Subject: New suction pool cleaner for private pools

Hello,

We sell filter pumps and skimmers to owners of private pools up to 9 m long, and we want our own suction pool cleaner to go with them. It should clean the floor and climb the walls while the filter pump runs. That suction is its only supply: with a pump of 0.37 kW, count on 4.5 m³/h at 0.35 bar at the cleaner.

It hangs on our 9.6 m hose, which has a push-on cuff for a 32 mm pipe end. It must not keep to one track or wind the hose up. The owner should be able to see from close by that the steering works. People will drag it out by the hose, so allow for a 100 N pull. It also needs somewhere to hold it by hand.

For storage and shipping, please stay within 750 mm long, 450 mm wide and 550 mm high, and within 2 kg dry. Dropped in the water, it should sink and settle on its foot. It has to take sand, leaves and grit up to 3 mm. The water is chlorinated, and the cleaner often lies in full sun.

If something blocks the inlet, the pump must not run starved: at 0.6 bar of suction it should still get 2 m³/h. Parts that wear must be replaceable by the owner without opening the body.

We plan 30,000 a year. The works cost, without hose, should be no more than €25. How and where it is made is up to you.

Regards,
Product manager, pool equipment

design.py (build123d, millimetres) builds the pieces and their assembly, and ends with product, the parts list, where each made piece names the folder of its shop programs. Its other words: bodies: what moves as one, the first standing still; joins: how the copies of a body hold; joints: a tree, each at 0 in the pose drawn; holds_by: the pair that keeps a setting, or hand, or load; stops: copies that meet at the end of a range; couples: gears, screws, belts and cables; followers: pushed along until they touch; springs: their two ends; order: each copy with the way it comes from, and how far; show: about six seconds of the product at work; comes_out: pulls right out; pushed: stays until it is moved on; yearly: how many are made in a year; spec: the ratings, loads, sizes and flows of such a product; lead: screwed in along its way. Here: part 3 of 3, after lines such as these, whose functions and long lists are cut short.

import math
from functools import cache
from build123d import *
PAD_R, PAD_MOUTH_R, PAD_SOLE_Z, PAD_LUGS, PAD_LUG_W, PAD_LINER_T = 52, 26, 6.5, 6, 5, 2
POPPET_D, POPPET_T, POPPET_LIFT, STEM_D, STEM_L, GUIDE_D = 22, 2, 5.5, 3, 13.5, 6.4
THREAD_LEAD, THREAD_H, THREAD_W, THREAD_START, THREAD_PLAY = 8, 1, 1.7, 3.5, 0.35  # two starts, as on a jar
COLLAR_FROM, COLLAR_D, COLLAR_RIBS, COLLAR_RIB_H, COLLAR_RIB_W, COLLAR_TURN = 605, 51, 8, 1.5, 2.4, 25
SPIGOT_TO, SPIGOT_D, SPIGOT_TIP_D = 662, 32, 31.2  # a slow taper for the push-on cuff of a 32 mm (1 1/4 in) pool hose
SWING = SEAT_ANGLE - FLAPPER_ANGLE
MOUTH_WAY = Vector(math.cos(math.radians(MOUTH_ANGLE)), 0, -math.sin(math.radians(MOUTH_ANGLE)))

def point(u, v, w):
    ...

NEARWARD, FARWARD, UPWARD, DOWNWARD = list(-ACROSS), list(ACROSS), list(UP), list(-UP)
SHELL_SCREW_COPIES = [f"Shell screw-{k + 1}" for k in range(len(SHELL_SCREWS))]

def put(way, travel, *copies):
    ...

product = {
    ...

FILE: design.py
    "order": [
        {"group": "near ball", "steps": [{"put": ["Ball half-1"]}, put(FARWARD, 5, "Seam gasket-1")]},
        {"group": "far ball", "steps": [{"put": ["Ball half-2"]}, put(NEARWARD, 5, "Seam gasket-2")]},
        {"group": "keeper", "steps": [{"put": ["Bypass keeper-1"]}, put(NEARWARD, 8, "Keeper plug-1")]},
        {"group": "valve", "steps": [{"put": ["Valve block-1"]}, put(DOWNWARD, 90, "Flapper-1"), put(FARWARD, 50, "Flapper pin-1")]},
        {"group": "near case", "steps": [{"put": ["Near case-1"]}, put(NEARWARD, 15, "Window-1"), put(NEARWARD, 15, "Idler-1"), put(NEARWARD, 15, "Idler screw-1")]},
        {"group": "turbine", "steps": [
            {"put": ["Interval wheel-1"]},
            put(FARWARD, 15, "Cross shaft-1"),
            *[put(FARWARD, 80, piece) for piece in ("@near case", "Window bush-1", "Rotor-1", "Far case-1")],
            put(FARWARD, 50, "Case screw-1", "Case screw-2"),
            *[put(FARWARD, 35, piece) for piece in ("Lay pin-1", "Compound gear-1", "Compound gear-2", "Compound gear-3", "Output wheel-1", "Slip hub-1", "Gear bridge-1")],
            put(FARWARD, 15, "Case screw-3", "Case screw-4")]},
        {"put": ["Head-1"]},
        put([0, 0, 1], 100, "@valve"),
        put(FARWARD, 20, "Pin plug-1"),
        put(NEARWARD, 20, "Pin plug-2"),
        put(list(MOUTH_WAY), 90, "Baffle-1"),
        put(UPWARD, 30, "Drive tube-1", "Drive tube-2"),
        put(UPWARD, 25, "Manifold-1"),
        put(UPWARD, 15, "Ball seal-1"),
        put(UPWARD, 20, "@turbine"),
        put(UPWARD, 20, "Coupling gear-1"),
        put(NEARWARD, 70, "@near ball"),
        put(FARWARD, 70, "@far ball"),
        put(NEARWARD, 50, "Case screw-5"),
        put(FARWARD, 50, "Case screw-6"),
        put(UPWARD, 60, "Collar ring-1"),
        put(UPWARD, 10, "Swivel ring-1"),
        put(UPWARD, 45, "Spigot-1"),
        put(UPWARD, 50, "Swivel ring-2"),
        {**put(UPWARD, 64, "Collar-1"), "lead": THREAD_LEAD, "at": point(COLLAR_FROM, 0, 0)},
        put(FARWARD, 25, "Bypass spring-1"),
        put(FARWARD, 30, "Bypass disc-1"),
        put(FARWARD, 25, "@keeper"),
        put(NEARWARD, 70, "Near shell-1"),
        put(FARWARD, 40, "Float-1"),
        put(FARWARD, 70, "Far shell-1"),
        put(FARWARD, 40, *SHELL_SCREW_COPIES),
        put([0, 0, -1], 30, "Disc-1"),
        put([0, 0, -1], 20, "Ballast-1"),
        put([0, 0, -1], 20, "Foot pad-1"),
    ],
    "show": [
        {"move": {"flapper": -2 * SWING * (k % 2), "rotor": 900 * k, "heading": 2.5 * k, "bypass": POPPET_LIFT * (k % 8 > 5)}, "seconds": 0.25, "steady": True} for k in range(1, 25)
    ],
    "spec": {
        "grams": 1800,
        "size": [670, 400, 490],
        "loads": [{"on": "Spigot-1", "newtons": 100, "way": UPWARD}, {"joint": "swivel", "newton_metres": 0.6}, {"joint": "interval wheel", "newton_metres": 0.7}],
        # The 0.35 bar are suction, not pressure
        "flows": [{"of": "water", "bar": 0.35, "in": [0, 0, PAD_SOLE_Z + 1], "out": point(SPIGOT_TO - 3, 0, 0), "open": {"flapper": seat}, "bore": 15} for seat in (-2 * SWING, 0)],
    },
}
